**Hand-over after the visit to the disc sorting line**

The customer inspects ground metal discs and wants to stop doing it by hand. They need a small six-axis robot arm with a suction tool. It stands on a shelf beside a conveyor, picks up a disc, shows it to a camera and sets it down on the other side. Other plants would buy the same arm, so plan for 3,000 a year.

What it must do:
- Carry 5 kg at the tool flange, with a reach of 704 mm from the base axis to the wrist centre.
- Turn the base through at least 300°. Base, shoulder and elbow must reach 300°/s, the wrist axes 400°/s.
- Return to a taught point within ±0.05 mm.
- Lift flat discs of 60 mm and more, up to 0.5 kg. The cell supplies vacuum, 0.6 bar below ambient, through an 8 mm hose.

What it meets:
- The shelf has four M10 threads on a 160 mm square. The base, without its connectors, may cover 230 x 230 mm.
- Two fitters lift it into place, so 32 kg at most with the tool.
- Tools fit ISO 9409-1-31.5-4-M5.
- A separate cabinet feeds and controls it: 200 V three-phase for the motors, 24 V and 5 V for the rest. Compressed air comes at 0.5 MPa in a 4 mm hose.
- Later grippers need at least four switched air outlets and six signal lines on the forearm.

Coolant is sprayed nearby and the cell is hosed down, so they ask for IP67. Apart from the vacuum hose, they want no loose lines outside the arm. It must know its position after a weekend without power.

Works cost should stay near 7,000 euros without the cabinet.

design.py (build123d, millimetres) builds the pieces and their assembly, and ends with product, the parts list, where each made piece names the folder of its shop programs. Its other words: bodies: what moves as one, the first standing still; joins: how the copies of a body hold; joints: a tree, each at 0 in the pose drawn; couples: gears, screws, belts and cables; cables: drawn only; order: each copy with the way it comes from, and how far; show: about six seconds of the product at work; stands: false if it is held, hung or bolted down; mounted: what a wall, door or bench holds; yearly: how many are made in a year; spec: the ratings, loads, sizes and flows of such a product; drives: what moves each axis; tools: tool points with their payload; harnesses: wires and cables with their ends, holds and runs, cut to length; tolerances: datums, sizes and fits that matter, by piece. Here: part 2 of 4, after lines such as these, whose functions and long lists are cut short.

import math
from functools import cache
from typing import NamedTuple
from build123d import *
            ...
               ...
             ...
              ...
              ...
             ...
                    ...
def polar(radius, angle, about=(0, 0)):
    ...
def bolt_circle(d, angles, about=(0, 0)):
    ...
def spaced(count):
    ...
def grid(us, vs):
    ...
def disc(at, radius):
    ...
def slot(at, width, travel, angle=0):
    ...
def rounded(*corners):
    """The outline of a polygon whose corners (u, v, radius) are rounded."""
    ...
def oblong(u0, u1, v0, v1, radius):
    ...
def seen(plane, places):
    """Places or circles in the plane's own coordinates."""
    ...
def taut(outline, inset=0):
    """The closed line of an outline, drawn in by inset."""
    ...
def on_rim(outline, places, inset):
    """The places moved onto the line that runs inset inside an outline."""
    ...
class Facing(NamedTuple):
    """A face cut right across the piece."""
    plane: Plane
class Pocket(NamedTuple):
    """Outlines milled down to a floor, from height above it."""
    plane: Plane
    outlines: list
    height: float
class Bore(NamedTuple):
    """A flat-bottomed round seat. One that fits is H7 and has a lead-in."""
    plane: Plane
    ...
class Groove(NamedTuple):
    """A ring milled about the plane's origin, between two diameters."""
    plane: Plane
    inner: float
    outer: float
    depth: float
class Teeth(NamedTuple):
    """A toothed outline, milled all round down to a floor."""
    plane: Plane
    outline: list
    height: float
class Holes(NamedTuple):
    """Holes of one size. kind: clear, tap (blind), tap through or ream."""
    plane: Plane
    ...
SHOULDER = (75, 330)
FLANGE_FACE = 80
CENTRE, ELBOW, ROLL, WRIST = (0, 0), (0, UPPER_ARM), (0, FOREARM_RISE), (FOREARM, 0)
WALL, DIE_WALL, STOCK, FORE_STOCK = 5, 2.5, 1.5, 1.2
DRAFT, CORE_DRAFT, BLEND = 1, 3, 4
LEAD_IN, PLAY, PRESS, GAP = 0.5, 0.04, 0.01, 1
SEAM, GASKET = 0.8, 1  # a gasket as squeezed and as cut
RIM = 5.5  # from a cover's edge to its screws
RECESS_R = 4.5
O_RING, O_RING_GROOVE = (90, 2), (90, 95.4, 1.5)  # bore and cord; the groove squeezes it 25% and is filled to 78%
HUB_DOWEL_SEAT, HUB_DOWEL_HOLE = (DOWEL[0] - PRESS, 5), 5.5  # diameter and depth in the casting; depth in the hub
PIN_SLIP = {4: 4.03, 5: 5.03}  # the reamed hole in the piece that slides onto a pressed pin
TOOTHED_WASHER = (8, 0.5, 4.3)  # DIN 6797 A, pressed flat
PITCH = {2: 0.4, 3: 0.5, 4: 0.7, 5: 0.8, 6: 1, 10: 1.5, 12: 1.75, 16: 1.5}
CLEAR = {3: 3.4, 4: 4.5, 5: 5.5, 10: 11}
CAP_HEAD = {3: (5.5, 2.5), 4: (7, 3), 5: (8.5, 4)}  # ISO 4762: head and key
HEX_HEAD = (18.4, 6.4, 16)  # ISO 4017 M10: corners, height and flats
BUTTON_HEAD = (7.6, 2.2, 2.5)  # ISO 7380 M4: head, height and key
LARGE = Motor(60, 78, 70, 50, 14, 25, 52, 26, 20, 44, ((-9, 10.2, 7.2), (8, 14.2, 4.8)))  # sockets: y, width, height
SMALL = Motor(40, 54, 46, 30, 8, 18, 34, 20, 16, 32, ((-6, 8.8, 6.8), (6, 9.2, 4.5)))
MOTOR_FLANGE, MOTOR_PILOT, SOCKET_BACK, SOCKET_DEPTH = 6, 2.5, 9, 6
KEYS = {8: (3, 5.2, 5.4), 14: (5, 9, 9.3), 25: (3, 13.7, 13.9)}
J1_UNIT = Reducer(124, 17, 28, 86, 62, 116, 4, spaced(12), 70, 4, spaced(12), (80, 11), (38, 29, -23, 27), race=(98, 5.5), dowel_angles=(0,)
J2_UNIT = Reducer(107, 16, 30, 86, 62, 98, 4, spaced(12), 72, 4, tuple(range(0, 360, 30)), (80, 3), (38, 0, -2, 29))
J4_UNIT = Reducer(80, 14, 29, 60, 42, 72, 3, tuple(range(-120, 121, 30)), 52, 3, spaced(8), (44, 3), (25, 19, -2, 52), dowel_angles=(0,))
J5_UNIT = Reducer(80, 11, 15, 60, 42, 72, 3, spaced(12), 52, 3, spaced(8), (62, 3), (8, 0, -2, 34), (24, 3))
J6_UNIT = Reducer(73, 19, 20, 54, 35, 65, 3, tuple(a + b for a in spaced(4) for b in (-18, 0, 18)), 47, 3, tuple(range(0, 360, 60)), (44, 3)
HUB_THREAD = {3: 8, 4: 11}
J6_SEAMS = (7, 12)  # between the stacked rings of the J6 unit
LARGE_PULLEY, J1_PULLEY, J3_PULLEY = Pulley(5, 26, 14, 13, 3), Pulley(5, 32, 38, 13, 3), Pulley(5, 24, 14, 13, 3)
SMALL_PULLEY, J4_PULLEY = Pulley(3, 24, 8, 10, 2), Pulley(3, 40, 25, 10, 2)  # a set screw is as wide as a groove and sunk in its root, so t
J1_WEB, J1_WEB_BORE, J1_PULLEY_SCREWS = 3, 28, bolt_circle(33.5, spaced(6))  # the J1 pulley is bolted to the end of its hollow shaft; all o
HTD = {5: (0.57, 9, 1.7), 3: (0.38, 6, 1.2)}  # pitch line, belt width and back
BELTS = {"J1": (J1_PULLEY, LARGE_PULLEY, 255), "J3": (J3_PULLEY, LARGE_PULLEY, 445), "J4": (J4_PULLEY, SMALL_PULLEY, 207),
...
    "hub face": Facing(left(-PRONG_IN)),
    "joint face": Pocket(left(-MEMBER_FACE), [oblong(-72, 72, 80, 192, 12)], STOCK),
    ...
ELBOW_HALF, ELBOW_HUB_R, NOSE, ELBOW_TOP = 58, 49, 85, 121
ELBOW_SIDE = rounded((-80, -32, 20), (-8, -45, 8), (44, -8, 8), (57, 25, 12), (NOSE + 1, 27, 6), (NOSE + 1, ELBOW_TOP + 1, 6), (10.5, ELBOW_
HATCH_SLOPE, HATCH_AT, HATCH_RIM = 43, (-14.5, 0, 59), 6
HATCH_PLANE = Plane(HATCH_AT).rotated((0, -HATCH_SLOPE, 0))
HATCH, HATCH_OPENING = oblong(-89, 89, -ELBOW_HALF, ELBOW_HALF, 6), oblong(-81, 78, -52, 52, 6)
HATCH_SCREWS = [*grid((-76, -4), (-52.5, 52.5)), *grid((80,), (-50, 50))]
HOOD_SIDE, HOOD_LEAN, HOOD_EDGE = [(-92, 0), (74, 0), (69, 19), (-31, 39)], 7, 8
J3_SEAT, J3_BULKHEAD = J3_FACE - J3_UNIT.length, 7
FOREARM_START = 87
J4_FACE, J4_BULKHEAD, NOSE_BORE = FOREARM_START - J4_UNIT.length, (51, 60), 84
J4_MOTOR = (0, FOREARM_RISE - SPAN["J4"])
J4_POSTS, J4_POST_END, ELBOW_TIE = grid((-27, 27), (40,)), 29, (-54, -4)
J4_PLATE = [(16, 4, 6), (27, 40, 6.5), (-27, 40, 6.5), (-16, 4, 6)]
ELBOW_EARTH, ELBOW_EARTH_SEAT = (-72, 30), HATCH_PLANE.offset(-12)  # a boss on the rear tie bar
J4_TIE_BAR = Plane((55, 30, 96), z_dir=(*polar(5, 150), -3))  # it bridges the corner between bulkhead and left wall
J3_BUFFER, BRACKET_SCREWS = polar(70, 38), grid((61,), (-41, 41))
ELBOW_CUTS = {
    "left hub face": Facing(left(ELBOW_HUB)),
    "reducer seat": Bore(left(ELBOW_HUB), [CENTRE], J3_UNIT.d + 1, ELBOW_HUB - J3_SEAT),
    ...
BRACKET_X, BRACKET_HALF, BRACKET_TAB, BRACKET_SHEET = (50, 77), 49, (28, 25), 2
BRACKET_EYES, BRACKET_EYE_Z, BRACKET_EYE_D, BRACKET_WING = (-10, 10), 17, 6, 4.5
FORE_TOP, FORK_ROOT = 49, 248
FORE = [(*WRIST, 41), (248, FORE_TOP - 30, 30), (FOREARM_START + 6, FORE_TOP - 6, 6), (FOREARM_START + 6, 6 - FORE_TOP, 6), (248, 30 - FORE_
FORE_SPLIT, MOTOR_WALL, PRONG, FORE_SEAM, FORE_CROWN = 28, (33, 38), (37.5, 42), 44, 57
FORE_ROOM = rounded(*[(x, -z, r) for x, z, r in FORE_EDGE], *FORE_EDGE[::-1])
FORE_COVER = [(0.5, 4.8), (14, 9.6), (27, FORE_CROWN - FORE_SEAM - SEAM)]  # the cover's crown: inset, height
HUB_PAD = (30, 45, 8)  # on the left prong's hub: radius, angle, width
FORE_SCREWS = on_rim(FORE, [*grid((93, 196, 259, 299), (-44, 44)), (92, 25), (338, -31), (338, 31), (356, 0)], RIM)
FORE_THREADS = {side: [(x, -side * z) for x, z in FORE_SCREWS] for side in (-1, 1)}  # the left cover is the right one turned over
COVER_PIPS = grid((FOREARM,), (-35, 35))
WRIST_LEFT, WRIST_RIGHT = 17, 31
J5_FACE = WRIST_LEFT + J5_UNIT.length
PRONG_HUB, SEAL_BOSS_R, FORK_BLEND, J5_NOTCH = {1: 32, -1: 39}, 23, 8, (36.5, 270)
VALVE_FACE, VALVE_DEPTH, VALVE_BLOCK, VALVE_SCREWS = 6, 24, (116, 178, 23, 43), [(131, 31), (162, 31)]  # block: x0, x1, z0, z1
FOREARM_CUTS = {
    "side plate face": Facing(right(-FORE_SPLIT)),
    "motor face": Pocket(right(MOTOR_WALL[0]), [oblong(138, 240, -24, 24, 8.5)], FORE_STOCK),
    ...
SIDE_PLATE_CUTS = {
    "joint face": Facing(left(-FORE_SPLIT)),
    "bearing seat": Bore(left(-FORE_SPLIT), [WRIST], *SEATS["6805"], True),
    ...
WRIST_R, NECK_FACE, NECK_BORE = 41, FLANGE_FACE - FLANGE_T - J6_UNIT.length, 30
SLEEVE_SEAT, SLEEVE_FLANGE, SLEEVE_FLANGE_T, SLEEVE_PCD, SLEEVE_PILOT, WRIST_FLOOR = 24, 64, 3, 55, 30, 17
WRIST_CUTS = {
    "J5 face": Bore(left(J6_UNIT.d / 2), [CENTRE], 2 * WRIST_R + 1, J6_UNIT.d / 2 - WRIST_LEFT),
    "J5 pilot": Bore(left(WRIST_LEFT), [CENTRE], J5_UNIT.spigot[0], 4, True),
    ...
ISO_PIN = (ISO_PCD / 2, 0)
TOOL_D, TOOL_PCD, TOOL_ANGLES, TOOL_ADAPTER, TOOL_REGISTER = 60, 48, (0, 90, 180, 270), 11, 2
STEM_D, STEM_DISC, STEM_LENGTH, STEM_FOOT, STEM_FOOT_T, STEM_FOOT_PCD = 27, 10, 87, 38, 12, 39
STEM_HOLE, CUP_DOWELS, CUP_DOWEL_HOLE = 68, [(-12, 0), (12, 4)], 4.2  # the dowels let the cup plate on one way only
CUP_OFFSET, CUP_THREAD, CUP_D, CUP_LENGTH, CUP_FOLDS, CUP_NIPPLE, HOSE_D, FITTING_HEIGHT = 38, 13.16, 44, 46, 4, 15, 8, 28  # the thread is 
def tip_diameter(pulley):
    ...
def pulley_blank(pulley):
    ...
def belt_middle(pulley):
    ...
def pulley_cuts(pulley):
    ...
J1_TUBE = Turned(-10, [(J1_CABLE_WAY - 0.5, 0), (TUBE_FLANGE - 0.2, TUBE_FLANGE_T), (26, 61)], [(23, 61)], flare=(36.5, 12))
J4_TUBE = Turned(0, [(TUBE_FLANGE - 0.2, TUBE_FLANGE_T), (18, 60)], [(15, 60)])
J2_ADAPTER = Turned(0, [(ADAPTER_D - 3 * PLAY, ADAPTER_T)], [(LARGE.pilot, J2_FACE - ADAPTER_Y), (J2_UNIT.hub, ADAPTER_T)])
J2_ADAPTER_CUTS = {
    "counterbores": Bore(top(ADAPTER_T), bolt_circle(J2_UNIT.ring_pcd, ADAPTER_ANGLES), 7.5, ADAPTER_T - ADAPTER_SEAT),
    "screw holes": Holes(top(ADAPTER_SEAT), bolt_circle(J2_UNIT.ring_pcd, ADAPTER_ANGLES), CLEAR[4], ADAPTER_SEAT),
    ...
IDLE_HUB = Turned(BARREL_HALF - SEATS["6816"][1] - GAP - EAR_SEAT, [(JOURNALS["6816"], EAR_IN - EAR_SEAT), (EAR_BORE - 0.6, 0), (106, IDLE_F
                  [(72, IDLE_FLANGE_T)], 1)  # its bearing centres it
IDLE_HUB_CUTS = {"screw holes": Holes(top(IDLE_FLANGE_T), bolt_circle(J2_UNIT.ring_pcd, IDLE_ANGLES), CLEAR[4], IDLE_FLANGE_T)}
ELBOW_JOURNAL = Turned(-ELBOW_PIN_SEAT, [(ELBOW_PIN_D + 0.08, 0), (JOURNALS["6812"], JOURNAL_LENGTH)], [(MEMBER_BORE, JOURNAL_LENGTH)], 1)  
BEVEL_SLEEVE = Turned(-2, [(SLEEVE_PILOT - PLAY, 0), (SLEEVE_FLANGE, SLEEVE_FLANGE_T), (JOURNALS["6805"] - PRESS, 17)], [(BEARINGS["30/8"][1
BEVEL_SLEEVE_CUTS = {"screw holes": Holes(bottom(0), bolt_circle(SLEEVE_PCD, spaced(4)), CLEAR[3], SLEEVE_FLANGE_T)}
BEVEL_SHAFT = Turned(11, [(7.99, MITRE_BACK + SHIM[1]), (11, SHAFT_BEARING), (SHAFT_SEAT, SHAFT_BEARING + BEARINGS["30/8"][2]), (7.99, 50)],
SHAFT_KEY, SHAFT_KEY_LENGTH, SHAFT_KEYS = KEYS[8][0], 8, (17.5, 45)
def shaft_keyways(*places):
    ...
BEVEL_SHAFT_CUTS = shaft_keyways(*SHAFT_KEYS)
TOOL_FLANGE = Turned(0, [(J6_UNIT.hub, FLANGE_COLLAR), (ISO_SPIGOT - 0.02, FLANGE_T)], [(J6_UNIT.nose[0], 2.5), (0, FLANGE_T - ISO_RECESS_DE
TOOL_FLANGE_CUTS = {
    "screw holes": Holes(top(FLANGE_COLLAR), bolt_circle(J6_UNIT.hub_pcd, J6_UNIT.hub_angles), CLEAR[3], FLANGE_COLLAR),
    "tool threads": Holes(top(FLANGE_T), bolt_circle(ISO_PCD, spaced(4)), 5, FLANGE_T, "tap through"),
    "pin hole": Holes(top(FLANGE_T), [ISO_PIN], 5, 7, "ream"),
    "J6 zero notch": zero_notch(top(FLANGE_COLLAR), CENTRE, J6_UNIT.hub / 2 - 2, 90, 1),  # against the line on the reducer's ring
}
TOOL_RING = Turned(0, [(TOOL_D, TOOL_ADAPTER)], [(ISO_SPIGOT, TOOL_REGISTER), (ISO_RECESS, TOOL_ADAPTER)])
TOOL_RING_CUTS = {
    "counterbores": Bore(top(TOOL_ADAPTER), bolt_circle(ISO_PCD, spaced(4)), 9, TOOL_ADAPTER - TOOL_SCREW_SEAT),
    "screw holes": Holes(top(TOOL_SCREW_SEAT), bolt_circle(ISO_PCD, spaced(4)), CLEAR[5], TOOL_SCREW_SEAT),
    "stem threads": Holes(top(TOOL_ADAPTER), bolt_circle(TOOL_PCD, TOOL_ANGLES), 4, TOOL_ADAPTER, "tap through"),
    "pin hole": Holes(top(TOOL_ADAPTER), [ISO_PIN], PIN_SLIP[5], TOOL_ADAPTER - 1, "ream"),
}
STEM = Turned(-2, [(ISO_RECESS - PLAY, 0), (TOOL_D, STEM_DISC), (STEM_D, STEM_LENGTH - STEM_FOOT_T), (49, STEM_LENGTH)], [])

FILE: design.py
STEM_CUTS = {
    "square foot": Pocket(top(STEM_LENGTH - STEM_FOOT_T - 1), [slot(polar(STEM_FOOT / 2 + 6.5, a), 13, 44, a + 90) for a in TOOL_ANGLES], STEM_FOOT_T + 1),
    "foot holes": Holes(top(STEM_LENGTH), bolt_circle(STEM_FOOT_PCD, spaced(4)), CLEAR[4], STEM_FOOT_T),
    "dowel holes": Holes(top(STEM_LENGTH), CUP_DOWELS, 4, 6, "ream"),
    "cross hole": Holes(left(STEM_D / 2), [(0, STEM_HOLE)], 6, STEM_D),
    "pin hole": Holes(bottom(0), [ISO_PIN], PIN_SLIP[5], 5, "ream"),
    "screw and key holes": Holes(bottom(0), bolt_circle(TOOL_PCD, TOOL_ANGLES) + bolt_circle(STEM_FOOT_PCD, spaced(4)), CLEAR[4], STEM_DISC),
}
CUP_PLATE = [(13, -13, 6), (13, 13, 6), (0, CUP_OFFSET, 15), (-13, 13, 6), (-13, -13, 6)]

# ---------------------------------------------------------------- features: each works on the part being built
CUT, KEEP = Mode.SUBTRACT, Mode.INTERSECT


def slope(angle):
    return math.tan(math.radians(angle))


def patch(plane, outline, inset=0):
    return plane * Face(taut(seen(plane, outline), inset))


def pad(plane, outline, height, draft=0, inset=0, edge=0, mode=Mode.ADD):
    """An outline raised from a plane, leaning in by draft, with its far edge rounded."""
    with BuildPart() as raised:
        if draft:
            loft([patch(plane, outline, inset), patch(plane.offset(height), outline, inset + abs(height) * slope(draft))], ruled=True)
        else:
            extrude(patch(plane, outline, inset), height, dir=plane.z_dir)
        if edge:
            fillet(raised.faces().sort_by(Axis(plane.origin, plane.z_dir * height))[-1].edges(), edge)
    add(raised.part, mode=mode)


def twin(outline, half, inset=0, edge=0, mode=Mode.ADD):
    """A side view raised to both sides of y = 0, with draft from there."""
    with BuildPart() as raised:
        loft([patch(right(y), outline, inset - (half - abs(y)) * slope(DRAFT)) for y in (-half, 0, half)], ruled=True)
        if edge:
            fillet([e for e in raised.edges() if abs(abs(e.center().Y) - half) < 0.01], edge)
    add(raised.part, mode=mode)


def figure(points):
    """A polygon; a third number rounds that corner."""
    face = Face(Wire.make_polygon([p[:2] for p in points]))
    for u, v, radius in (p for p in points if len(p) == 3):
        face = face.fillet_2d(radius, [face.vertices().sort_by_distance((u, v, 0))[0]])
    return face


def spin(profile, plane=Plane.XY, places=(CENTRE,), mode=Mode.ADD):
    """A profile of (radius, height) revolved about the plane's normal at each place."""
    solid = Solid.revolve(Plane.XZ * figure(profile), 360, Axis.Z)
    add([at * solid for at in sites(plane, places)], mode=mode)


def rod(d, z0, z1, plane=Plane.XY, places=(CENTRE,), bore=0, mode=Mode.ADD):
    spin([(bore / 2, z0), (d / 2, z0), (d / 2, z1), (bore / 2, z1)], plane, places, mode)


def bosses(plane, places, radius, height, draft=CORE_DRAFT, mode=Mode.ADD):
    """Drafted bosses whose tops lie in the plane."""
    spin([(0, 0), (radius, 0), (radius + height * slope(draft), -height), (0, -height)], plane, places, mode)


def block(x0, x1, y0, y1, z0, z1, mode=Mode.ADD):
    with Locations((x0, y0, z0)):
        Box(x1 - x0, y1 - y0, z1 - z0, align=Align.MIN, mode=mode)


def blend(radius, *places):
    """Rounds the edge nearest to each place, and to its mirror image."""
    fillet(list(dict.fromkeys(edges().sort_by_distance((x, side * y, z))[0] for x, y, z in places for side in (-1, 1))), radius)


def hexagon(flats, z0, z1, mode=Mode.ADD):
    extrude(top(z0) * figure(bolt_circle(flats * 2 / math.sqrt(3), spaced(6))), z1 - z0, dir=(0, 0, 1), mode=mode)


def sites(plane, places):
    return [plane.location * Pos(u, v) for u, v in seen(plane, places)]


def drilled(holes):
    """Diameter and full depth of the drill that goes first."""
    if holes.kind == "clear":
        return holes.d, holes.depth + 0.3
    if holes.kind == "ream":
        return round(holes.d - 0.2, 1), holes.depth + 1
    return holes.d - PITCH[holes.d], finished(holes) + 2 * PITCH[holes.d]


def finished(holes):
    """Depth that the tap or reamer reaches."""
    return holes.depth + (2 * PITCH[holes.d] if holes.kind == "tap through" else 0)


def machine(cuts):
    """Takes the listed faces, pockets, seats and holes out of the part."""
    for cut in cuts.values():
        if isinstance(cut, Facing):
            rod(1000, 0, 50, cut.plane, mode=CUT)
        elif isinstance(cut, Pocket):
            for outline in cut.outlines:
                pad(cut.plane, outline, cut.height + 0.2, mode=CUT)
        elif isinstance(cut, Groove):
            rod(cut.outer, -cut.depth, 0.2, cut.plane, bore=cut.inner, mode=CUT)
        elif isinstance(cut, Teeth):
            extrude(cut.plane * Face(Wire.make_circle(100), [taut(cut.outline)]), cut.height + 0.2, dir=cut.plane.z_dir, mode=CUT)
        elif isinstance(cut, Bore):
            r = cut.d / 2
            mouth = [(r, -LEAD_IN), (r + LEAD_IN, 0), (0, 0)] if cut.fit else [(r, 0.2), (0, 0.2)]
            spin([(0, -cut.depth), (r, -cut.depth), *mouth], cut.plane, cut.places, CUT)
        else:
            d, depth = drilled(cut)
            wide = [] if cut.kind == "clear" else [(d / 2, -finished(cut)), (cut.d / 2, -finished(cut))]
            spin([(0, -depth - d / 2 * slope(20)), (d / 2, -depth), *wide, (cut.d / 2, 0), (0, 0)], cut.plane, cut.places, CUT)


def recesses(plane, outline, screws, height, grow=0):
    """Scallops in a cover's rim, open to the side, down to the plane that the screw heads bear on."""
    for at, out in zip(screws, on_rim(outline, screws, -RIM)):
        pad(plane, [(*at, RECESS_R + grow), (*out, RECESS_R + grow + 1)], height, -CORE_DRAFT, mode=CUT)


def flat_piece(outline, thickness, holes=(), windows=()):
    """A piece of sheet with round holes [(d, places)] and windows."""
    with BuildPart() as part:
        pad(top(0), outline, thickness)
        for d, places in holes:
            with Locations(*places):
                Hole(d / 2)
        for window in windows:
            pad(top(0), window, thickness, mode=CUT)
    return part.part


def gasket(outline, opening, screws, inset=0):
    with BuildPart() as part:
        with BuildSketch():
            add(Face(taut(outline)))
            add(Face(taut(opening, inset)), mode=CUT)
            with Locations(*screws):
                Circle(RIM + 0.2)
                Circle(CLEAR[4] / 2, mode=CUT)
            add(Face(taut(outline, 0.1)), mode=KEEP)
        extrude(amount=GASKET)
    return part.part


# ---------------------------------------------------------------- base
@cache
def base_skin():
    half, face, lip, seat = FOOT / 2, BASE_FACE + 3, LIP_D[0] / 2, J1_UNIT.d / 2
    with BuildPart() as part:
        pad(top(FOOT_RELIEF), oblong(-half, half, -half, half, 4), FOOT_TOP - FOOT_RELIEF, 2, edge=1.5)
        corner = rounded((half - FOOT_PAD, half - FOOT_PAD, 16), (half, half - FOOT_PAD, 2), (half, half, 4), (half - FOOT_PAD, half, 2))
        for _ in range(4):
            corner = [(-y, x, r) for x, y, r in corner]
            pad(bottom(FOOT_RELIEF), corner, FOOT_RELIEF + STOCK, 2)
        bosses(bottom(FOOT_RELIEF - STOCK), [CENTRE], BOTTOM_R + 1, STOCK)
        spin([(0, 10), (BASE_R + 4, 10), (BASE_R + 4, FOOT_TOP - 0.1), (BASE_R, FOOT_TOP + 0.5, 3.5), (BASE_TOP_R, LIP_TOP + STOCK),
              (lip, LIP_TOP + STOCK), (lip - 0.6, GUTTER, 3), (seat + 3, GUTTER, 3), (seat - 0.4, BASE_TOP + STOCK), (0, BASE_TOP + STOCK)])
        pad(top(GUTTER - 1), [(*J1_BUFFER, BUFFER_BOSS), (-81, 14, 2), (-81, -14, 2)], BASE_RIM + STOCK - GUTTER + 1, DRAFT)
        pad(top(FOOT_RELIEF), oblong(-face, -20, -BOX_HALF, BOX_HALF, 7), BOX_TOP - FOOT_RELIEF, DRAFT, edge=3)
        pad(top(FOOT_RELIEF), oblong(-BATTERY_HALF - 1, BATTERY_HALF + 1, 50, face, 6), BATTERY_TOP - FOOT_RELIEF, DRAFT, edge=3)
        blend(BLEND + 1, (-math.sqrt(BASE_R ** 2 - BOX_HALF ** 2), BOX_HALF, BATTERY_TOP))
    return part.part


@cache
def base_room():
    inner = BASE_FACE - FACE_WALL
    with BuildPart() as part:
        spin([(0, 0), (BASE_OPENING, 0), (BASE_OPENING, BASE_FLOOR + 1), (BASE_R - WALL, BASE_FLOOR + 7), (BASE_TOP_R - WALL, DECK, 3),
              (J1_UNIT.spigot[0] / 2 - STOCK, DECK), (J1_UNIT.spigot[0] / 2 - STOCK, BASE_TOP + 5), (0, BASE_TOP + 5)])
        pad(top(BASE_FLOOR), oblong(-inner, -20, WALL - BOX_HALF + 1, BOX_HALF - WALL - 1, 4), BOX_TOP - WALL - BASE_FLOOR, edge=3)
        pad(top(BASE_FLOOR + 7), oblong(WALL - BATTERY_HALF, BATTERY_HALF - WALL, 50, inner, 4), BATTERY_TOP - WALL - BASE_FLOOR - 7, edge=3)
        pad(left(inner), BATTERY_WINDOW, WALL, CORE_DRAFT, STOCK)  # the window is cast as a thin web, and milled out
        bosses(bottom(POST_END - STOCK), [*J1_POSTS, *EARTH_POSTS], POST_R, 26, mode=CUT)
        bosses(bottom(BASE_RIM - BUFFER_STUD - 8), [J1_BUFFER], BUFFER_BOSS - 3, 10, mode=CUT)
        bosses(top(FOOT_TOP + 1), BOTTOM_SCREWS, RIM, 8, mode=CUT)
        bosses(bottom(BOX_TOP - 22), EYEBOLTS, 6.5, 20, mode=CUT)
        block(-HOLDER_BAR[0] / 2, HOLDER_BAR[0] / 2, HOLDER_SEAT - HOLDER_BAR[1], HOLDER_SEAT + STOCK, BASE_FLOOR + 3, BATTERY_TOP + 2, CUT)
        for z in (BASE_FLOOR + 3, BATTERY_TOP - 8):
            block(-HOLDER_BAR[0] / 2, HOLDER_BAR[0] / 2, HOLDER_SEAT, inner, z, z + 10, CUT)
        bosses(bottom(POST_END - STOCK), BOARD_POSTS, 3.5, 26, mode=CUT)
    return part.part


def casting(skin, room, cuts):
    with BuildPart() as part:
        add(skin)
        if room:
            add(room, mode=CUT)
        machine(cuts)
    return part.part


def make_base():
    return casting(base_skin(), base_room(), BASE_CUTS)


def make_bottom_plate():
    return flat_piece(disc(CENTRE, BOTTOM_R), BOTTOM_SHEET, [(CLEAR[4], BOTTOM_SCREWS)])


def make_bottom_gasket():
    return gasket(disc(CENTRE, BOTTOM_R), disc(CENTRE, BASE_OPENING), BOTTOM_SCREWS)


def make_connector_plate():
    (y, z), (w, h) = INLET, INLET_CUTOUT
    holes = [(CLEAR[4], PANEL_SCREWS), (4, INLET_SCREWS), (AIR_THREAD, [AIR_INLET])]
    return flat_piece(PANEL, TAPPED_PLATE, holes, [oblong(y - w / 2, y + w / 2, z - h / 2, z + h / 2, 3)])


def make_connector_gasket():
    return gasket(PANEL, PANEL_WINDOW, PANEL_SCREWS)


def make_battery_cover():
    return flat_piece(BATTERY_LID, PLATE, [(CLEAR[4], BATTERY_SCREWS)])


def make_battery_gasket():
    return gasket(BATTERY_LID, BATTERY_WINDOW, BATTERY_SCREWS)


def make_j1_motor_plate():
    holes = [(LARGE.pilot + 0.2, [J1_MOTOR]), (4, [*bolt_circle(LARGE.pcd, spaced(4), J1_MOTOR), J1_TIE_SCREW])]
    return flat_piece(J1_PLATE, TAPPED_PLATE, holes, [slot(p, CLEAR[4], J1_TENSION, J1_BELT_ANGLE) for p in J1_POSTS])


def make_encoder_board():
    return flat_piece(BOARD, BOARD_T, [(3.2, BOARD_POSTS)])


def angle_section(foot, height, t):
    """Sheet bent square, with the outside of its upright at x = 0 and an inner radius of one thickness."""
    return figure([(0, 0, 2 * t), (foot, 0), (foot, t), (t, t, t), (t, height), (0, height)])


def make_tie_bracket(height=TIE_HEIGHT):
    with BuildPart() as part:
        extrude(Plane.XZ * angle_section(TIE_FOOT, height, TIE_SHEET), TIE_WIDTH / 2, both=True)
        with Locations((TIE_HOLE, 0)):
            Hole(CLEAR[4] / 2)
        block(0, TIE_SHEET, -TIE_HEAD[0] / 2, TIE_HEAD[0] / 2, height - TIE_HEAD[1], height)  # a bundle is tied along the stem or along the head
    return part.part


def make_long_tie_bracket():
    return make_tie_bracket(LONG_TIE_HEIGHT)


# ---------------------------------------------------------------- turret
@cache
def turret_skin():
    with BuildPart() as skirt:
        spin([(0, SKIRT_Z - STOCK), (BASE_TOP_R, SKIRT_Z - STOCK), (SKIRT_TOP_R, SKIRT_TOP), (0, SKIRT_TOP)])
        twin(SKIRT_ROOF, BASE_R, mode=KEEP)
        blend(BLEND, (*polar(SKIRT_TOP_R, 150), 217))
    with BuildPart() as seam:
        width, depth, end = EAR_SEAM
        block(0, EAR_OUT, -EAR_IN - width - 0.3, -EAR_IN - 0.3, SKIRT_Z, end)
        twin(EAR, EAR_OUT + STOCK, depth, mode=CUT)
        rod(2 * (BASE_TOP_R + BLEND), SKIRT_Z, end, mode=CUT)
    with BuildPart() as part:
        twin(EAR, EAR_OUT + STOCK)
        for side in (-1, 1):
            pad(flank(side, 0), FORK, EAR_IN, edge=BLEND, mode=CUT)
        blend(BLEND / 2, (SHOULDER[0], EAR_IN, SHOULDER[1] + EAR[0][2]))
        add(skirt.part)
        blend(BLEND, (0, SKIRT_TOP_R, 182), (*polar(SKIRT_TOP_R, 26), 198), (*polar(SKIRT_TOP_R, 15), 217))
        pad(LID_PLANE.offset(STOCK), LID, -7 - STOCK, inset=-1)
        add(seam.part, mode=CUT)
        corners = [polar(r, a, SHOULDER) for r, a in zip((61, 68.5, 68.5, 61), sorted(2 * J2_PAD))]
        pad(right(-EAR_IN), rounded(*[(*p, 1.5) for p in corners]), J2_PAD_LENGTH, DRAFT)
    return part.part


@cache
def turret_room():
    floor, pilot = EAR_IN + WALL, J1_UNIT.hub / 2 - STOCK
    with BuildPart() as lug:  # it meets the J1 buffer, and is held by the skirt, the floor and a curved rib that passes over the buffer
        rod(2 * STOP_R + 6, BASE_RIM + BUFFER_H + 2, TURRET_FLOOR - 5, bore=2 * STOP_R - 6)
        block(0, BASE_TOP_R, -18, 18, BASE_TOP, TURRET_FLOOR, KEEP)
        block(J1_UNIT.d / 2 + 2, BASE_TOP_R, -STOP_LUG / 2, STOP_LUG / 2, BASE_RIM + 2 * STOCK, TURRET_FLOOR - 5)
    with BuildPart() as part:
        pad(right(BASE_R), SKIRT_POCKET, 2 * BASE_R)
        rod(2 * (BASE_TOP_R - WALL - 3), SKIRT_Z, SKIRT_TOP, mode=KEEP)
        for side in (-1, 1):
            pad(flank(side, EAR_OUT + 5), EAR, floor - EAR_OUT - 5, inset=WALL, edge=3)
            bosses(flank(side, EAR_OUT + STOCK), EAR_SCREWS, RIM, 26, DRAFT, CUT)
            bosses(flank(side, EAR_SEAT + STOCK), [SHOULDER], 62, 8, mode=CUT)
            rod(EAR_BORE - 2 * STOCK, -2, 20, flank(side, EAR_IN), [SHOULDER])
        bosses(right(-EAR_SEAT - STOCK), [EAR_TIE, EAR_EARTH], 7, 8, mode=CUT)
        bosses(left(EAR_IN + BUFFER_STUD), [J2_BUFFER], BUFFER_BOSS, 14, mode=CUT)
        pad(right(floor + 4), BEAM_ROOM, 2 * floor + 8)
        rod(LID_OPENING, TURRET_FLOOR, SKIRT_TOP, top(0).rotated((0, 0, 180)))
        bosses(top(TURRET_FLOOR + STOCK), [CENTRE], LID_OPENING / 2 + 1, 2 * STOCK, mode=CUT)
        rod(2 * RIM, -13, 0, LID_PLANE, LID_SCREWS, mode=CUT)
        spin([(0, SKIRT_Z - 5), (BASE_TOP_R - WALL, SKIRT_Z - 5), (BASE_TOP_R - WALL - 1, TURRET_FLOOR - 7, 4), (54, TURRET_FLOOR - 7),
              (48, TURRET_UNDER), (pilot, TURRET_UNDER), (pilot, J1_FACE - STOCK), (16, J1_FACE - STOCK), (16, TURRET_FLOOR + 3), (0, TURRET_FLOOR + 3)])
        add(lug.part, mode=CUT)
    return part.part


def make_turret():
    return casting(turret_skin(), turret_room(), TURRET_CUTS)


def make_turret_lid():
    return flat_piece(LID, PLATE, [(CLEAR[4], LID_SCREWS)])


def cored_holes(joint_face, screws):
    bosses(joint_face.offset(COVER_SEAT + 1), screws, CLEAR[4] / 2, COVER_SEAT + 2, DRAFT, CUT)


def make_shoulder_cover(side):
    plane, height = flank(side, EAR_OUT + SEAM), EAR_COVER[side]
    with BuildPart() as room:
        pad(plane, EAR, height - DIE_WALL, CORE_DRAFT, DIE_WALL + 1, 3)
        recesses(plane.offset(-1), EAR, EAR_SCREWS, height + 1, DIE_WALL - 0.5)
    with BuildPart() as part:
        pad(plane, EAR, height, CORE_DRAFT, edge=5)
        recesses(plane.offset(COVER_SEAT), EAR, EAR_SCREWS, height)
        add(room.part, mode=CUT)
        cored_holes(plane, EAR_SCREWS)
    return part.part


def make_shoulder_gasket():
    return gasket(EAR, EAR, EAR_SCREWS, WALL)


# ---------------------------------------------------------------- upper arm
def scoop(grow=0):
    """The hollow in the chest that the folded forearm lies in."""
    lean = Plane((SCOOP_FOOT[0], 0, SCOOP_FOOT[1])).rotated((0, -SCOOP_LEAN, 0))
    rod(2 * (SCOOP_R + grow), -30, 100, lean, [(SCOOP_R, 0)], mode=CUT)


@cache
def upper_arm_skin():
    with BuildPart() as lugs:
        aft, fore = polar(J2_LUG_R, J2_ENDS[0] - 5), polar(J2_LUG_R, J2_ENDS[1] + 5)
        pad(right(BARREL_HALF), rounded((0, -12, 3), (*fore, 2), (40, 68, 3), (0, 70, 1), (-2, 40, 3), (-48, 28, 3), (*aft, 2)), 20)
        spin([(0, 53), (90, 56), (90, 67), (0, 69.5)], left(0), mode=KEEP)
    with BuildPart() as part:
        pad(right(ARM_LEFT + STOCK), ARM, ARM_LEFT + ARM_RIGHT + 2 * STOCK)
        loft([patch(front(x), oblong(-120, PRONG_IN + abs(x) * slope(DRAFT), z, 400, 8)) for x, z in CHEST_TOP], ruled=True, mode=CUT)
        pad(top(0), WAIST, WAIST_TOP)
        loft([patch(front(x), oblong(-half, half, z, 230, 4)) for x, z, half in CHEST_BACK], ruled=True, mode=CUT)
        scoop()
        rod(2 * BARREL_R, -BARREL_HALF - STOCK, BARREL_HALF + STOCK, left(0))
        blend(BLEND / 2, *[(side * 20, BARREL_HALF - 3, z) for side in (-1, 1) for z in (BARREL_R, 95)])
        blend(BLEND, (58, 36, 150), (37, 0, 187), (50, 39, 183), (44, 50, 187), (-8, 0, 189))
        add(lugs.part)
    return part.part


@cache
def upper_arm_room():
    inner, seat = BARREL_R - WALL - 0.5, SEATS["6816"][1] - BARREL_HALF
    with BuildPart() as part:
        pad(top(0), WAIST, WAIST_TOP, inset=WALL)
        pad(right(PRONG_IN + 1), CHEST_ROOM, PRONG_IN + ARM_RIGHT - 7)
        scoop(WALL - 1)
        for side, y in ((1, ADAPTER_Y - 9), (-1, -seat - 4)):
            rod(2 * BARREL_R - 2, 0, 30, flank(side, y), mode=CUT)
        spin([(0, -75), (48.5, -75), (48.5, seat - STOCK), (46.5, seat - STOCK), (46.5, seat + 4), (inner, seat + 4, 3), (inner, ADAPTER_Y - 9, 3), (42.5, ADAPTER_Y - 9),
              (42.5, ADAPTER_Y + STOCK), (ADAPTER_D / 2 - STOCK, ADAPTER_Y + STOCK), (ADAPTER_D / 2 - STOCK, 75), (0, 75)], left(0))
        pad(right(-60), ARM_WINDOW, 22)
        pad(left(60), J3_WINDOW, 22)
        pad(left(ARM_LEFT + 5), ARM, BELT_FLOOR - ARM_LEFT - 4, inset=WALL - 0.5, edge=2)
        bosses(left(ARM_LEFT + STOCK), BELT_COVER_SCREWS, RIM, 8, mode=CUT)
        bosses(left(14 - ARM_RIGHT), MEMBER_SCREWS, RIM, 7, mode=CUT)
        pad(right(-PRONG_IN), [(*ARM_EARTH, 6), (*polar(16, -45, ARM_EARTH), 10)], 20, mode=CUT)
        rod(TIE_BAR, -75, 75, Plane((0, *ARM_TIE)).rotated((0, 90 - ARM_TIE_LEAN, 0)), mode=CUT)
    return part.part


def make_upper_arm():
    return casting(upper_arm_skin(), upper_arm_room(), UPPER_ARM_CUTS)

def arm_shell(side, start, inset, edge):
    """The crowned body of an upper arm cover, or with inset the room in it."""
    radius, summit, fall = CROWN
    axis = side * (ARM_CROWN - radius)
    ridge = [Vector(0, side * (ARM_CROWN - inset - drop), summit + z) for z, drop in ((-170, fall), (0, 0), (170, fall))]
    ends = [Vector(0, axis, p.Z) for p in (ridge[2], ridge[0])]
    section = Face(Wire([Edge.make_three_point_arc(*ridge), *Wire.make_polygon([ridge[2], *ends, ridge[0]], close=False).edges()]))
    spine = Axis((0, axis, 0), (0, 0, 1))
    with BuildPart() as part:
        pad(flank(side, start), ARM, 40, CORE_DRAFT, inset)
        add(Solid.revolve(section.rotate(spine, -40), 80, spine), mode=KEEP)
        fillet(part.faces().sort_by(Axis((0, 0, 0), (0, side, 0)))[-1].edges(), edge)
    return part.part


@cache
def cable_member_skin():
    with BuildPart() as part:
        add(arm_shell(-1, MEMBER_FACE - 1, 0, 8))
        bosses(left(STOCK - PRONG_IN), [ELBOW], HUB_R - 0.7, MEMBER_FACE - 1 - PRONG_IN + STOCK)
        recesses(right(-MEMBER_FACE - MEMBER_SEAT), ARM, MEMBER_SCREWS, 30, MEMBER_RECESS)
    return part.part


@cache
def cable_member_room():
    with BuildPart() as part:
        add(arm_shell(-1, MEMBER_FACE + MEMBER_WALL, MEMBER_WALL, 4.5))
        recesses(right(-MEMBER_FACE), ARM, MEMBER_SCREWS, 40, MEMBER_RECESS + MEMBER_WALL - 0.5)
        bosses(right(-MEMBER_FACE - 10), MEMBER_DOWELS, 5, 8, mode=CUT)
        pad(right(5 - MEMBER_FACE), ARM_WINDOW, 12)
        rod(ELBOW_PIN_D - 4, -5, 20, right(-PRONG_IN), [ELBOW])
    return part.part


def make_cable_member():
    return casting(cable_member_skin(), cable_member_room(), MEMBER_CUTS)


def make_belt_cover():
    start = ARM_LEFT + SEAM
    with BuildPart() as room:
        add(arm_shell(1, start, DIE_WALL + 0.5, 5))
        recesses(left(start - 1), ARM, BELT_COVER_SCREWS, 40, DIE_WALL - 0.5)
    with BuildPart() as part:
        add(arm_shell(1, start, 0, 8))
        recesses(left(start + COVER_SEAT), ARM, BELT_COVER_SCREWS, 30)
        add(room.part, mode=CUT)
        cored_holes(left(start), BELT_COVER_SCREWS)
    return part.part


def make_belt_cover_gasket():
    return gasket(ARM, ARM, BELT_COVER_SCREWS, WALL - 0.5)


def make_j3_motor_plate():
    holes = [(LARGE.pilot + 0.2, [J3_MOTOR]), (4, bolt_circle(LARGE.pcd, TOOL_ANGLES, J3_MOTOR))]
    return flat_piece(J3_PLATE, TAPPED_PLATE, holes, [slot(p, CLEAR[4], TENSION, 90) for p in J3_SLOTS])


# ---------------------------------------------------------------- elbow
@cache
def elbow_skin():
    with BuildPart() as part:
        twin(ELBOW_SIDE, ELBOW_HALF, edge=4)
        rod(400, STOCK, 100, HATCH_PLANE, mode=CUT)
        twin(disc(CENTRE, ELBOW_HUB_R), ELBOW_HUB + STOCK)
        blend(BLEND + 2, (0, ELBOW_HALF, ELBOW_HUB_R))
        bosses(left(ELBOW_HUB + STOCK), [J3_BUFFER], BUFFER_BOSS, 11)
    return part.part


@cache
def elbow_room():
    inner, back = ELBOW_HALF - WALL + 0.5, J3_SEAT - J3_BULKHEAD
    with BuildPart() as part:
        pad(right(inner), ELBOW_SIDE, 2 * inner, inset=WALL - 1)
        rod(2 * ELBOW_HUB_R - 8, -inner, inner, left(0))
        rod(400, -HATCH_RIM, 100, HATCH_PLANE, mode=CUT)
        pad(HATCH_PLANE.offset(-HATCH_RIM - 1), HATCH_OPENING, HATCH_RIM + 6)
        rod(2 * RIM + 1, -13, STOCK, HATCH_PLANE, HATCH_SCREWS, mode=CUT)
        block(*J4_BULKHEAD, -60, 60, 0, 130, CUT)
        rod(2 * ELBOW_HUB_R + 1, back, ELBOW_HUB, left(0), mode=CUT)
        bosses(rear(J4_BULKHEAD[0] - STOCK), [ROLL], J4_UNIT.hub / 2 + 1.5, 2 * STOCK, mode=CUT)
        bosses(rear(J4_POST_END - STOCK), J4_POSTS, POST_R + 0.5, 26, mode=CUT)
        bosses(bottom(ELBOW_TOP - 14), BRACKET_SCREWS, POST_R, 12, mode=CUT)
        rod(TIE_BAR, 0, 62, J4_TIE_BAR, mode=CUT)
        rod(2 * POST_R, -13, STOCK, ELBOW_EARTH_SEAT, [ELBOW_EARTH], mode=CUT)
        bosses(right(ELBOW_HUB - BUFFER_STUD - 8), [J3_BUFFER], BUFFER_BOSS - 2, 16, mode=CUT)
        rod(2 * ELBOW_HUB_R - 6, JOURNAL_END - 3.5, ELBOW_HUB, right(0), mode=CUT)
        rod(TIE_BAR, -ELBOW_HALF, ELBOW_HALF, left(0), [ELBOW_TIE], mode=CUT)
        spin([(0, -72), (37.5, -72), (37.5, -JOURNAL_END - STOCK), (36, -JOURNAL_END - STOCK), (36, -42), (28.5, -42), (28.5, J3_SEAT + STOCK),
              (44, J3_SEAT + STOCK), (44, 72), (0, 72)], left(0))
        spin([(0, 45), (20.5, 45), (20.5, 70), (NOSE_BORE / 2, 70), (NOSE_BORE / 2, 92), (0, 92)], front(0), [ROLL])
    return part.part


def make_elbow_housing():
    return casting(elbow_skin(), elbow_room(), ELBOW_CUTS)


def hood(inset):
    """The raised part of the elbow cover, or with inset the room in it."""
    with BuildPart() as part:
        side = figure([(HOOD_SIDE[0][0] - 15, -10), (HOOD_SIDE[1][0] + 2, -10), *HOOD_SIDE[2:]])
        extrude(Plane.XZ * (Face(side.outer_wire().offset_2d(-inset)) if inset else side), ELBOW_HALF, both=True)
        half = ELBOW_HALF - 0.5 - inset
        extrude(Plane.YZ * figure([(-half, 0), (half, 0), (half - 50 * slope(HOOD_LEAN), 50), (50 * slope(HOOD_LEAN) - half, 50)]), 100, both=True, mode=KEEP)
        fillet([e for e in part.edges() if e.center().Z > 0.01], HOOD_EDGE - inset)
        pad(top(0), oblong(-87, 90, -70, 70, 12), 50, CORE_DRAFT, inset, mode=KEEP)
    return part.part


def make_elbow_cover():
    with BuildPart() as room:
        add(hood(DIE_WALL + 0.3))
        recesses(top(-1), HATCH, HATCH_SCREWS[:4], 45, DIE_WALL - 0.5)
    with BuildPart() as part:
        add(hood(0))
        recesses(top(COVER_SEAT - 1), HATCH, HATCH_SCREWS[:4], 45)
        pad(top(0), HATCH, COVER_SEAT, CORE_DRAFT)
        add(room.part, mode=CUT)
        cored_holes(top(0), HATCH_SCREWS)
    return part.part


def make_elbow_gasket():
    return gasket(HATCH, HATCH_OPENING, HATCH_SCREWS)


def make_hose_bracket():
    foot, (half, height) = BRACKET_X[1] - BRACKET_X[0], BRACKET_TAB
    with BuildPart() as part:
        extrude(Plane.XZ * angle_section(foot, height, BRACKET_SHEET), half, both=True)
        block(BRACKET_WING, foot, -BRACKET_HALF, BRACKET_HALF, 0, BRACKET_SHEET)
        with Locations(*[(x - BRACKET_X[0], y) for x, y in BRACKET_SCREWS]):
            Hole(CLEAR[4] / 2)
        rod(BRACKET_EYE_D, -1, 3, front(0), grid(BRACKET_EYES, (BRACKET_EYE_Z,)), mode=CUT)
    return part.part


# ---------------------------------------------------------------- forearm
def fork_blend():
    """The cove between the front of the box and the left prong."""
    x, y, half = FORK_ROOT, PRONG[0] + 0.2, FORE_TOP - 1.5
    with BuildPart() as part:
        pad(right(y + 1), oblong(x - 10, x + 2 * FORK_BLEND, -half, half, 2), FORK_BLEND + 1, 6)
        pad(top(-FORE_TOP), oblong(x - 0.2, x + 40, 0, y, FORK_BLEND), 2 * FORE_TOP, mode=CUT)
    return part.part


@cache
def forearm_casting(side):
    """The left side is the forearm's box with its prong; the right side is the shallow plate that closes it."""
    parting, depth = flank(side, PRONG[0]), PRONG[0] + side * FORE_SPLIT + FORE_STOCK
    back = 2.3 if side > 0 else -0.7  # stock on the rear face, or room for the reducer
    outline = [(x - back * (x < FORK_ROOT - 50), z, r) for x, z, r in FORE]
    mouth, inside = flank(-side, side * FORE_SPLIT + FORE_STOCK), MOTOR_WALL[0] + side * FORE_SPLIT
    draft = DRAFT if side > 0 else CORE_DRAFT
    with BuildPart() as room:
        pad(mouth, FORE_ROOM, -inside, draft, -1, 1.5)
        if side > 0:
            for ledge in (oblong(108, 177, 34, 50, 4), *[slot((x, z + 3), 10, 6, 90) for x, z in VALVE_SCREWS]):
                pad(right(MOTOR_WALL[0]), ledge, MOTOR_WALL[0] - VALVE_FACE + FORE_STOCK, DRAFT, mode=CUT)
    with BuildPart() as belt_room:
        face = flank(side, FORE_SEAM + FORE_STOCK)
        pad(face, FORE, PRONG[1] - FORE_SEAM - FORE_STOCK, WALL, 4)
        bosses(face, FORE_THREADS[side], RIM, 8, WALL, CUT)
        pad(face, oblong(99, 242, -33, 33, 5), MOTOR_WALL[1] - FORE_SEAM - FORE_STOCK, WALL, edge=1.5)
    with BuildPart() as part:
        pad(parting, outline, FORE_SEAM + FORE_STOCK - PRONG[0], 2, -0.2)
        pad(parting, oblong(FOREARM_START - back, FORK_ROOT, -FORE_TOP, FORE_TOP, 6), -depth, DRAFT if side > 0 else 6, -0.2)
        bosses(flank(-side, FORE_STOCK * (side > 0) - J5_FACE), [WRIST], PRONG_HUB[side], 7)
        if side > 0:
            add(fork_blend())
            pad(right(PRONG[0] + 1), slot(polar(*HUB_PAD[:2], WRIST), HUB_PAD[2], 2, HUB_PAD[1]), PRONG[0] - J5_FACE, CORE_DRAFT)
        else:
            bosses(left(FORE_STOCK - FORE_SPLIT), [WRIST], SEAL_BOSS_R, 6)
        add([room.part, belt_room.part], mode=CUT)
    return part.part


def make_forearm():
    return casting(forearm_casting(1), None, FOREARM_CUTS)


def make_forearm_side_plate():
    return casting(forearm_casting(-1), None, SIDE_PLATE_CUTS)


def forearm_crown(rows):
    """An upright rim, and one smooth crown that rises from it through rows of (inset, height)."""
    def outline(inset):
        return [(x + inset, z - math.copysign(inset, z), r) if x < FORK_ROOT else (x, z, r - inset) for x, z, r in FORE]

    loft([patch(top(height), outline(inset)) for inset, height in ((rows[0][0] - 0.5, 0), rows[0])], ruled=True)
    loft([patch(top(height), outline(inset)) for inset, height in rows])


def make_forearm_cover():
    with BuildPart() as room:
        forearm_crown([(4.5, 3.8), *[(inset, height - DIE_WALL) for inset, height in FORE_COVER[1:]]])
        bosses(bottom(0), FORE_SCREWS, RIM - 0.5, 8, 8, CUT)
    with BuildPart() as part:
        forearm_crown(FORE_COVER)
        spin([(0, COVER_SEAT - 0.5), (3.6, COVER_SEAT - 0.5), (3.3, COVER_SEAT + 4.5, 0.8), (0, COVER_SEAT + 4.5)], places=COVER_PIPS)
        add(room.part, mode=CUT)
        bosses(bottom(COVER_SEAT), FORE_SCREWS, 4, 5, mode=CUT)
        cored_holes(top(0), FORE_SCREWS)
    return part.part


def make_forearm_gasket():
    return gasket(FORE, FORE, FORE_SCREWS, 4)


# ---------------------------------------------------------------- wrist
@cache
def wrist_skin():
    with BuildPart() as neck:
        rod(J6_UNIT.d, 0, NECK_FACE + STOCK, front(0))
        for side, y in ((1, WRIST_LEFT), (-1, WRIST_RIGHT)):
            rod(2 * WRIST_R - 2, STOCK, 30, flank(side, y), mode=CUT)
    with BuildPart() as part:
        rod(J6_UNIT.d, 0, NECK_FACE + STOCK, front(0))
        spin([(0, -50), (WRIST_R - 4, -50), (WRIST_R, -8, 60), (WRIST_R, 50), (0, 50)], left(0).rotated((0, 180, 0)))
        fillet(part.edges().filter_by(GeomType.BSPLINE), BLEND + 2)
        block(-WRIST_R - 1, FLANGE_FACE, -WRIST_RIGHT - STOCK, WRIST_LEFT + STOCK, -WRIST_R - 1, WRIST_R + 1, KEEP)
        add(neck.part)
    return part.part


@cache
def wrist_room():
    bore, pilot = J5_UNIT.spigot[0] / 2 - STOCK, SLEEVE_PILOT / 2 - STOCK
    with BuildPart() as part:
        spin([(0, -36), (32.5, -36), (32.5, -SLEEVE_SEAT - STOCK), (pilot, -SLEEVE_SEAT - STOCK), (pilot, -WRIST_FLOOR), (bore, -WRIST_FLOOR, 3), (bore, 22), (0, 22)],
             left(0).rotated((0, 180, 0)))
        rod(NECK_BORE, 20, NECK_FACE + 5, front(0))
    return part.part


def make_wrist_body():
    return casting(wrist_skin(), wrist_room(), WRIST_CUTS)


def make_j4_motor_plate():
    holes = [(SMALL.pilot + 0.2, [J4_MOTOR]), (CLEAR[4], bolt_circle(SMALL.pcd, spaced(4), J4_MOTOR))]
    return flat_piece(J4_PLATE, PLATE, holes, [slot(p, CLEAR[4], TENSION, 90) for p in J4_POSTS])


def make_cup_plate():
    holes = [(4, bolt_circle(STEM_FOOT_PCD, spaced(4))), (CUP_DOWEL_HOLE, CUP_DOWELS), (13.5, [(0, CUP_OFFSET)]), (6, [(0, TOOL_PCD / 2)])]
    return flat_piece(CUP_PLATE, TAPPED_PLATE, holes)


# ---------------------------------------------------------------- turned pieces
def half_section(turned):
    """The corners (radius, z) of a turned piece, up the outside and down the inside, with its edges broken."""
    def wall(steps):
        return [(d / 2, z) for (d, end), start in zip(steps, [turned.start, *(s[1] for s in steps)]) for z in (start, end)]

    corners = [Vector(p) for p in wall(turned.outside) + wall(turned.inside or [(0, turned.outside[-1][1])])[::-1]]
    if turned.flare:
        corners[-1:] = corners[-1] + Vector(0, turned.flare[1]), Vector(turned.flare[0] / 2, turned.start)
    points = []
    for before, p, after in zip(corners[-1:] + corners, corners, corners[1:] + corners[:1]):
        edge = p.X > 0 and (p - before).cross(after - p).Z > 0
        points += [p + (q - p).normalized() * min(turned.chamfer, (q - p).length) for q in (before, after)] if edge else [p]
    return list(dict.fromkeys((round(p.X, 3), round(p.Y, 3)) for p in points))


def turned_piece(turned, cuts=None):
    with BuildPart() as part:
        with BuildSketch(Plane.XZ):
            Polygon(*half_section(turned), align=None)
        revolve(axis=Axis.Z)
        machine(cuts or {})
    return part.part


def make_j1_cable_tube(): return turned_piece(J1_TUBE)
def make_j4_cable_tube(): return turned_piece(J4_TUBE)
def make_j2_adapter(): return turned_piece(J2_ADAPTER, J2_ADAPTER_CUTS)
def make_idle_hub(): return turned_piece(IDLE_HUB, IDLE_HUB_CUTS)
def make_elbow_journal(): return turned_piece(ELBOW_JOURNAL)
def make_bevel_sleeve(): return turned_piece(BEVEL_SLEEVE, BEVEL_SLEEVE_CUTS)
def make_bevel_shaft(): return turned_piece(BEVEL_SHAFT, BEVEL_SHAFT_CUTS)
def make_tool_flange(): return turned_piece(TOOL_FLANGE, TOOL_FLANGE_CUTS)
def make_tool_adapter(): return turned_piece(TOOL_RING, TOOL_RING_CUTS)
def make_tool_stem(): return turned_piece(STEM, STEM_CUTS)
def make_j1_pulley(): return turned_piece(pulley_blank(J1_PULLEY), pulley_cuts(J1_PULLEY))
def make_j3_pulley(): return keyed_pulley(J3_PULLEY)
def make_j4_pulley(): return keyed_pulley(J4_PULLEY)
def make_large_pulley(): return keyed_pulley(LARGE_PULLEY)
def make_small_pulley(): return keyed_pulley(SMALL_PULLEY)


def keyway(bore, z0, z1):
    width, _, reach = KEYS[bore]
    block(0, reach, -width / 2, width / 2, z0, z1, CUT)


def keyed_pulley(pulley):
    with BuildPart() as part:
        add(turned_piece(pulley_blank(pulley), pulley_cuts(pulley)))
        keyway(pulley.bore, 0, pulley.length)
    return part.part


# ---------------------------------------------------------------- bought drive parts
def shaft_end(d, end, length):
    """The key by which a shaft's end carries torque."""
    width, reach, _ = KEYS[d]
    block(reach - width, reach, -width / 2, width / 2, *sorted((end, end - math.copysign(length, end))))


def motor_case(motor, z0, z1, fluted):
    half = motor.square / 2
    block(-half, half, -half, half, z0, z1)
    rod(motor.corner_d, z0, z1, mode=KEEP)
    for angle in spaced(4):
        pad(top(z0), slot(polar(motor.pcd / 2 + 4, angle), 8.5, 8, angle), fluted, mode=CUT)


@cache
def make_motor_stator(motor):
    with BuildPart() as part:
        motor_case(motor, -motor.stator, 0, motor.stator - MOTOR_FLANGE)
        rod(motor.pilot - 0.02, 0, MOTOR_PILOT)
        rod(CLEAR[4] if motor is LARGE else 4, -MOTOR_FLANGE, 0, places=bolt_circle(motor.pcd, spaced(4)), mode=CUT)
        rod(motor.square / 2, 4 - motor.stator, -8, mode=CUT)
        rod(motor.shaft + 0.1, -motor.stator, MOTOR_PILOT, mode=CUT)
    return part.part


@cache
def make_motor_rotor(motor):
    with BuildPart() as part:
        rod(motor.shaft, -motor.stator - motor.brake - 4, motor.shaft_length)
        rod(motor.square / 2 - 1, 4.1 - motor.stator, -8.1)  # magnets
        rod(motor.square * 0.7, -motor.stator - 8, -motor.stator - 5)  # brake disc
        shaft_end(motor.shaft, motor.shaft_length, motor.shaft_length - 7)
        if motor is LARGE:
            rod(4, motor.shaft_length - 12, motor.shaft_length, mode=CUT)
    return part.part


@cache
def make_motor_brake(motor):
    with BuildPart() as part:
        motor_case(motor, -motor.stator - motor.brake, -motor.stator, motor.brake)
        rod(motor.shaft + 1, -motor.stator - motor.brake, 0, mode=CUT)
        rod(motor.square * 0.7 + 1, -motor.stator - 8.2, -motor.stator - 4.8, mode=CUT)
    return part.part


def motor_back(motor):
    return -motor.stator - motor.brake - motor.encoder


@cache
def make_motor_encoder(motor):
    half, z = motor.cap / 2, motor_back(motor) + SOCKET_BACK
    with BuildPart() as part:
        pad(top(-motor.stator - motor.brake), oblong(-half, half, -half, half, 5), -motor.encoder, edge=1.5)
        rod(motor.shaft + 1, -motor.stator - motor.brake - 5, 0, mode=CUT)
        for y, width, height in motor.sockets:
            block(half - SOCKET_DEPTH, half, y - width / 2, y + width / 2, z - height / 2, z + height / 2, CUT)
    return part.part


def race(unit):
    return unit.race or (unit.hub, 1.5)


def raceway(unit, grow):
    """The crossed rollers, as the ring that they fill."""
    (d, half), z = race(unit), (unit.ring - 2) / 2 + 0.5
    return [(d / 2 - 0.5, z - half - 0.5 - grow), (d / 2 + half + grow, z), (d / 2 - 0.5, z + half + 0.5 + grow)]


def make_reducer_ring(unit):
    """Outer race of the output bearing, flexspline and back cover."""
    inner, _ = race(unit)
    with BuildPart() as part:
        rod(unit.d - 0.02, 0, unit.ring, bore=inner + 0.1)
        rod(inner + 1, 0, 1, bore=unit.cup - 1)
        rod(unit.cup, 0, unit.length - 3, bore=unit.cup - 1)
        rod(unit.spigot[0] - 0.02, -unit.spigot[1], 0, bore=unit.shaft[0] + 0.1)
        spin(raceway(unit, 0.07), mode=CUT)
        rod(inner + 4, unit.ring - 2.5, unit.ring, bore=inner, mode=CUT)
        rod(CLEAR[unit.ring_screw], 0, unit.ring, places=bolt_circle(unit.ring_pcd, unit.ring_angles), mode=CUT)
        if unit is J6_UNIT:
            rod(0.8, 0, unit.ring, places=[(0, unit.d / 2)], mode=CUT)  # zero line
            for z in J6_SEAMS:
                spin([(unit.d / 2 - 0.5, z), (unit.d / 2, z - 0.4), (unit.d / 2, z + 0.4)], mode=CUT)
    return part.part


def make_reducer_hub(unit):
    """Inner race of the output bearing and circular spline."""
    with BuildPart() as part:
        rod(unit.hub - 0.02, 1.5, unit.length, bore=unit.cup + 0.4)
        rod(unit.cup + 1, unit.length - 2.5, unit.length, bore=unit.shaft[0] + 0.1)
        spin(raceway(unit, 0))
        if unit.race:
            rod(unit.race[0] - 0.02, 1.5, unit.ring + 0.5, bore=unit.cup + 0.4)
        if unit.dowel_angles:
            rod(PIN_SLIP[4], unit.length - HUB_DOWEL_HOLE, unit.length, places=bolt_circle(unit.hub_pcd, unit.dowel_angles), mode=CUT)
        if unit.nose:
            rod(unit.nose[0] - 0.02, unit.length, unit.length + unit.nose[1], bore=unit.shaft[0] + 0.1)
        rod(unit.hub_screw, unit.length - HUB_THREAD[unit.hub_screw], unit.length, places=bolt_circle(unit.hub_pcd, unit.hub_angles), mode=CUT)
    return part.part


def make_wave_generator(unit):
    d, bore, z0, z1 = unit.shaft
    with BuildPart() as part:
        rod(d, z0, z1, bore=bore)
        rod(unit.cup - 1.2, unit.length - 10, unit.length - 2.6, bore=bore)
        rod(d + 3, 0.1, 2, bore=bore)
        if unit is J2_UNIT:  # keyed onto the motor shaft and drawn up by a central screw
            tip = EAR_SEAT + unit.ring - ADAPTER_Y - LARGE.shaft_length
            rod(LARGE.shaft, tip, z1, mode=CUT)
            keyway(LARGE.shaft, tip, z1)
            rod(CLEAR[4], z0, tip, mode=CUT)
            rod(24, z0, tip - 4, mode=CUT)
        elif unit is J1_UNIT:
            rod(J1_PULLEY.screw, z0, z0 + HUB_THREAD[J1_PULLEY.screw], places=J1_PULLEY_SCREWS, mode=CUT)
        elif unit is J6_UNIT:  # stepped down for the mitre gear, whose thrust goes into the shoulder
            rod(d + 1, z0, MITRE_BACK + SHIM[1] - NECK_FACE, bore=BEVEL_SHAFT.outside[0][0], mode=CUT)
            machine(shaft_keyways(SHAFT_KEYS[0] - NECK_FACE))
        else:
            shaft_end(d, z1, 16 if d == LARGE.shaft else 10)
    return part.part


def make_oil_seal(unit):
    with BuildPart() as part:
        rod(race(unit)[0] + 4, unit.ring - 2.5, unit.ring, bore=race(unit)[0] + 0.04)
    return part.part


@cache
def make_bearing_ring(number, outer):
    bore, d, width = BEARINGS[number]
    split = bore + (d - bore) * 0.35
    with BuildPart() as part:
        rod(d, 0, width, bore=split + 0.06) if outer else rod(split, 0, width, bore=bore)
        rod(split + 1.5 + 0.06 * outer, width / 4 - 0.03 * outer, width * 3 / 4 + 0.03 * outer, bore=split - 1, mode=CUT if outer else Mode.ADD)  # the balls
    return part.part


def make_belt(axis):
    """From the driven pulley at the origin to the motor's on +x; the teeth are left off"""
    driven, motor, _ = BELTS[axis]
    _, width, back = HTD[driven.pitch]
    wheels = [(0, 0, tip_diameter(driven) / 2), (SPAN[axis], 0, tip_diameter(motor) / 2)]
    with BuildPart() as part:
        pad(top(belt_middle(driven) - width / 2), wheels, width, inset=-back)
        pad(top(0), wheels, driven.length, inset=-0.02, mode=CUT)
    return part.part


def make_mitre_gear():
    """The pitch cone's apex is at the origin."""
    m, r = MITRE_MODULE, MITRE_MODULE * MITRE_TEETH / 2
    toe = 1 - MITRE_FACE / (r * math.sqrt(2))

    def on_heel(height):
        return r + height / math.sqrt(2), r - height / math.sqrt(2)

    flank_line = [(-1.25 * m, 0.5 * m), (-0.5 * m, 0.68 * m), (0, 0.83 * m), (0.5 * m, 1.08 * m), (1.1 * m, 1.47 * m)]  # height, half gap
    gap = [Vector(on_heel(h)[0], s * w, on_heel(h)[1]) for s in (1, -1) for h, w in flank_line[::s]]
    cutter = Solid.make_loft([Wire.make_polygon([p * f for p in gap]) for f in (toe - 0.1, 1.1)], ruled=True)
    tip, root = on_heel(m), on_heel(-2 * m)
    with BuildPart() as part:
        spin([(4, root[1] * toe), (root[0] * toe, root[1] * toe), (tip[0] * toe, tip[1] * toe), tip, root, (MITRE_HUB / 2, root[1]), (MITRE_HUB / 2, MITRE_BACK), (4, MITRE_BACK)])
        with PolarLocations(0, MITRE_TEETH):
            add(cutter, mode=CUT)
        rod(3, 0, MITRE_HUB, front(0), [(0, MITRE_SCREW)], mode=CUT)
        keyway(8, 0, MITRE_BACK)
    return part.part


def make_key():
    with BuildPart() as part:
        pad(top(0), slot(CENTRE, SHAFT_KEY, SHAFT_KEY_LENGTH - SHAFT_KEY, 90), SHAFT_KEY)
    return part.part


def make_lip_seal(number):
    """Its outer face is at z = 0; one lip keeps water out, the other keeps the grease between them."""
    r, outer, width = BEARINGS[number][0] / 2, BEARINGS[number][1] / 2, SEAL_WIDTH[number]
    with BuildPart() as part:
        spin([(r, 0), (outer, 0), (outer, width), (outer - 2, width), (outer - 2, 2), (r + 2.5, 2), (r + 2.5, width - 1), (r, width - 1), (r, width - 2), (r + 0.8, 2), (r, 1)])
    return part.part


# ---------------------------------------------------------------- bought fittings and fasteners
@cache
def make_screw(kind, d, length):
    with BuildPart() as part:
        if kind == "button":
            head, height, key = BUTTON_HEAD
            crown = [(head / 2, 0.3), (head / 2 - 0.4, 0.9), (1.8, height)]
        elif kind == "hex":
            head, height, key = HEX_HEAD
            crown = [(head / 2, height - 0.9), (key / 2 - 0.3, height)]
        else:
            (head, key), height = CAP_HEAD[d], d
            crown = [(head / 2, 0.9 * d), (head / 2 - 0.1 * d, d)]
        spin([(0, -length), (0.4 * d, -length), (d / 2, 0.1 * d - length), (d / 2, 0), (head / 2, 0), *crown, (0, height)])
        if kind == "hex":
            hexagon(key, -length, height, KEEP)
        else:
            hexagon(key, 0.45 * height, height, CUT)
    return part.part


@cache
def make_set_screw(d, length):
    with BuildPart() as part:
        spin([(0, -length), (0.38 * d, -length), (d / 2, 0.12 * d - length), (d / 2, 0), (0, 0)])
        hexagon(d / 2, -d / 2, 0, CUT)
    return part.part


@cache
def make_round(d, length, bore=0):
    """A dowel or washer."""
    with BuildPart() as part:
        rod(d, 0, length, bore=bore)
    return part.part


def make_o_ring():
    with BuildPart() as part:
        Torus(sum(O_RING) / 2, O_RING[1] / 2)
    return part.part

def make_toothed_washer():
    d, thickness, bore = TOOTHED_WASHER
    with BuildPart() as part:
        rod(d, 0, thickness, bore=bore)
        with PolarLocations(d / 2, 8):
            Box(1.8, 1.2, 4 * thickness, mode=CUT)
    return part.part


def make_buffer():
    with BuildPart() as part:
        spin([(0, -BUFFER_STUD), (BUFFER_SCREW / 2, -BUFFER_STUD), (BUFFER_SCREW / 2, 0), (BUFFER_D / 2, 0), (BUFFER_D / 2, BUFFER_H, 1.5), (0, BUFFER_H)])
        for z in (-BUFFER_STUD, BUFFER_H - 4):
            hexagon(6, z, z + 4, CUT)
    return part.part


def centred(size, radius):
    return oblong(-size[0] / 2, size[0] / 2, -size[1] / 2, size[1] / 2, radius)


def make_inlet_housing():
    with BuildPart() as part:
        pad(top(0), centred(INLET_FLANGE, 4), INLET_FLANGE_T)
        pad(top(0), centred(INLET_BODY, 5), INLET_HEIGHT)
        pad(top(0), centred(INLET_CUTOUT, 4), -8, inset=0.5)  # contact insert
        rod(CLEAR[4], 0, INLET_FLANGE_T, places=grid(*((-p / 2, p / 2) for p in INLET_PITCH)), mode=CUT)
    return part.part
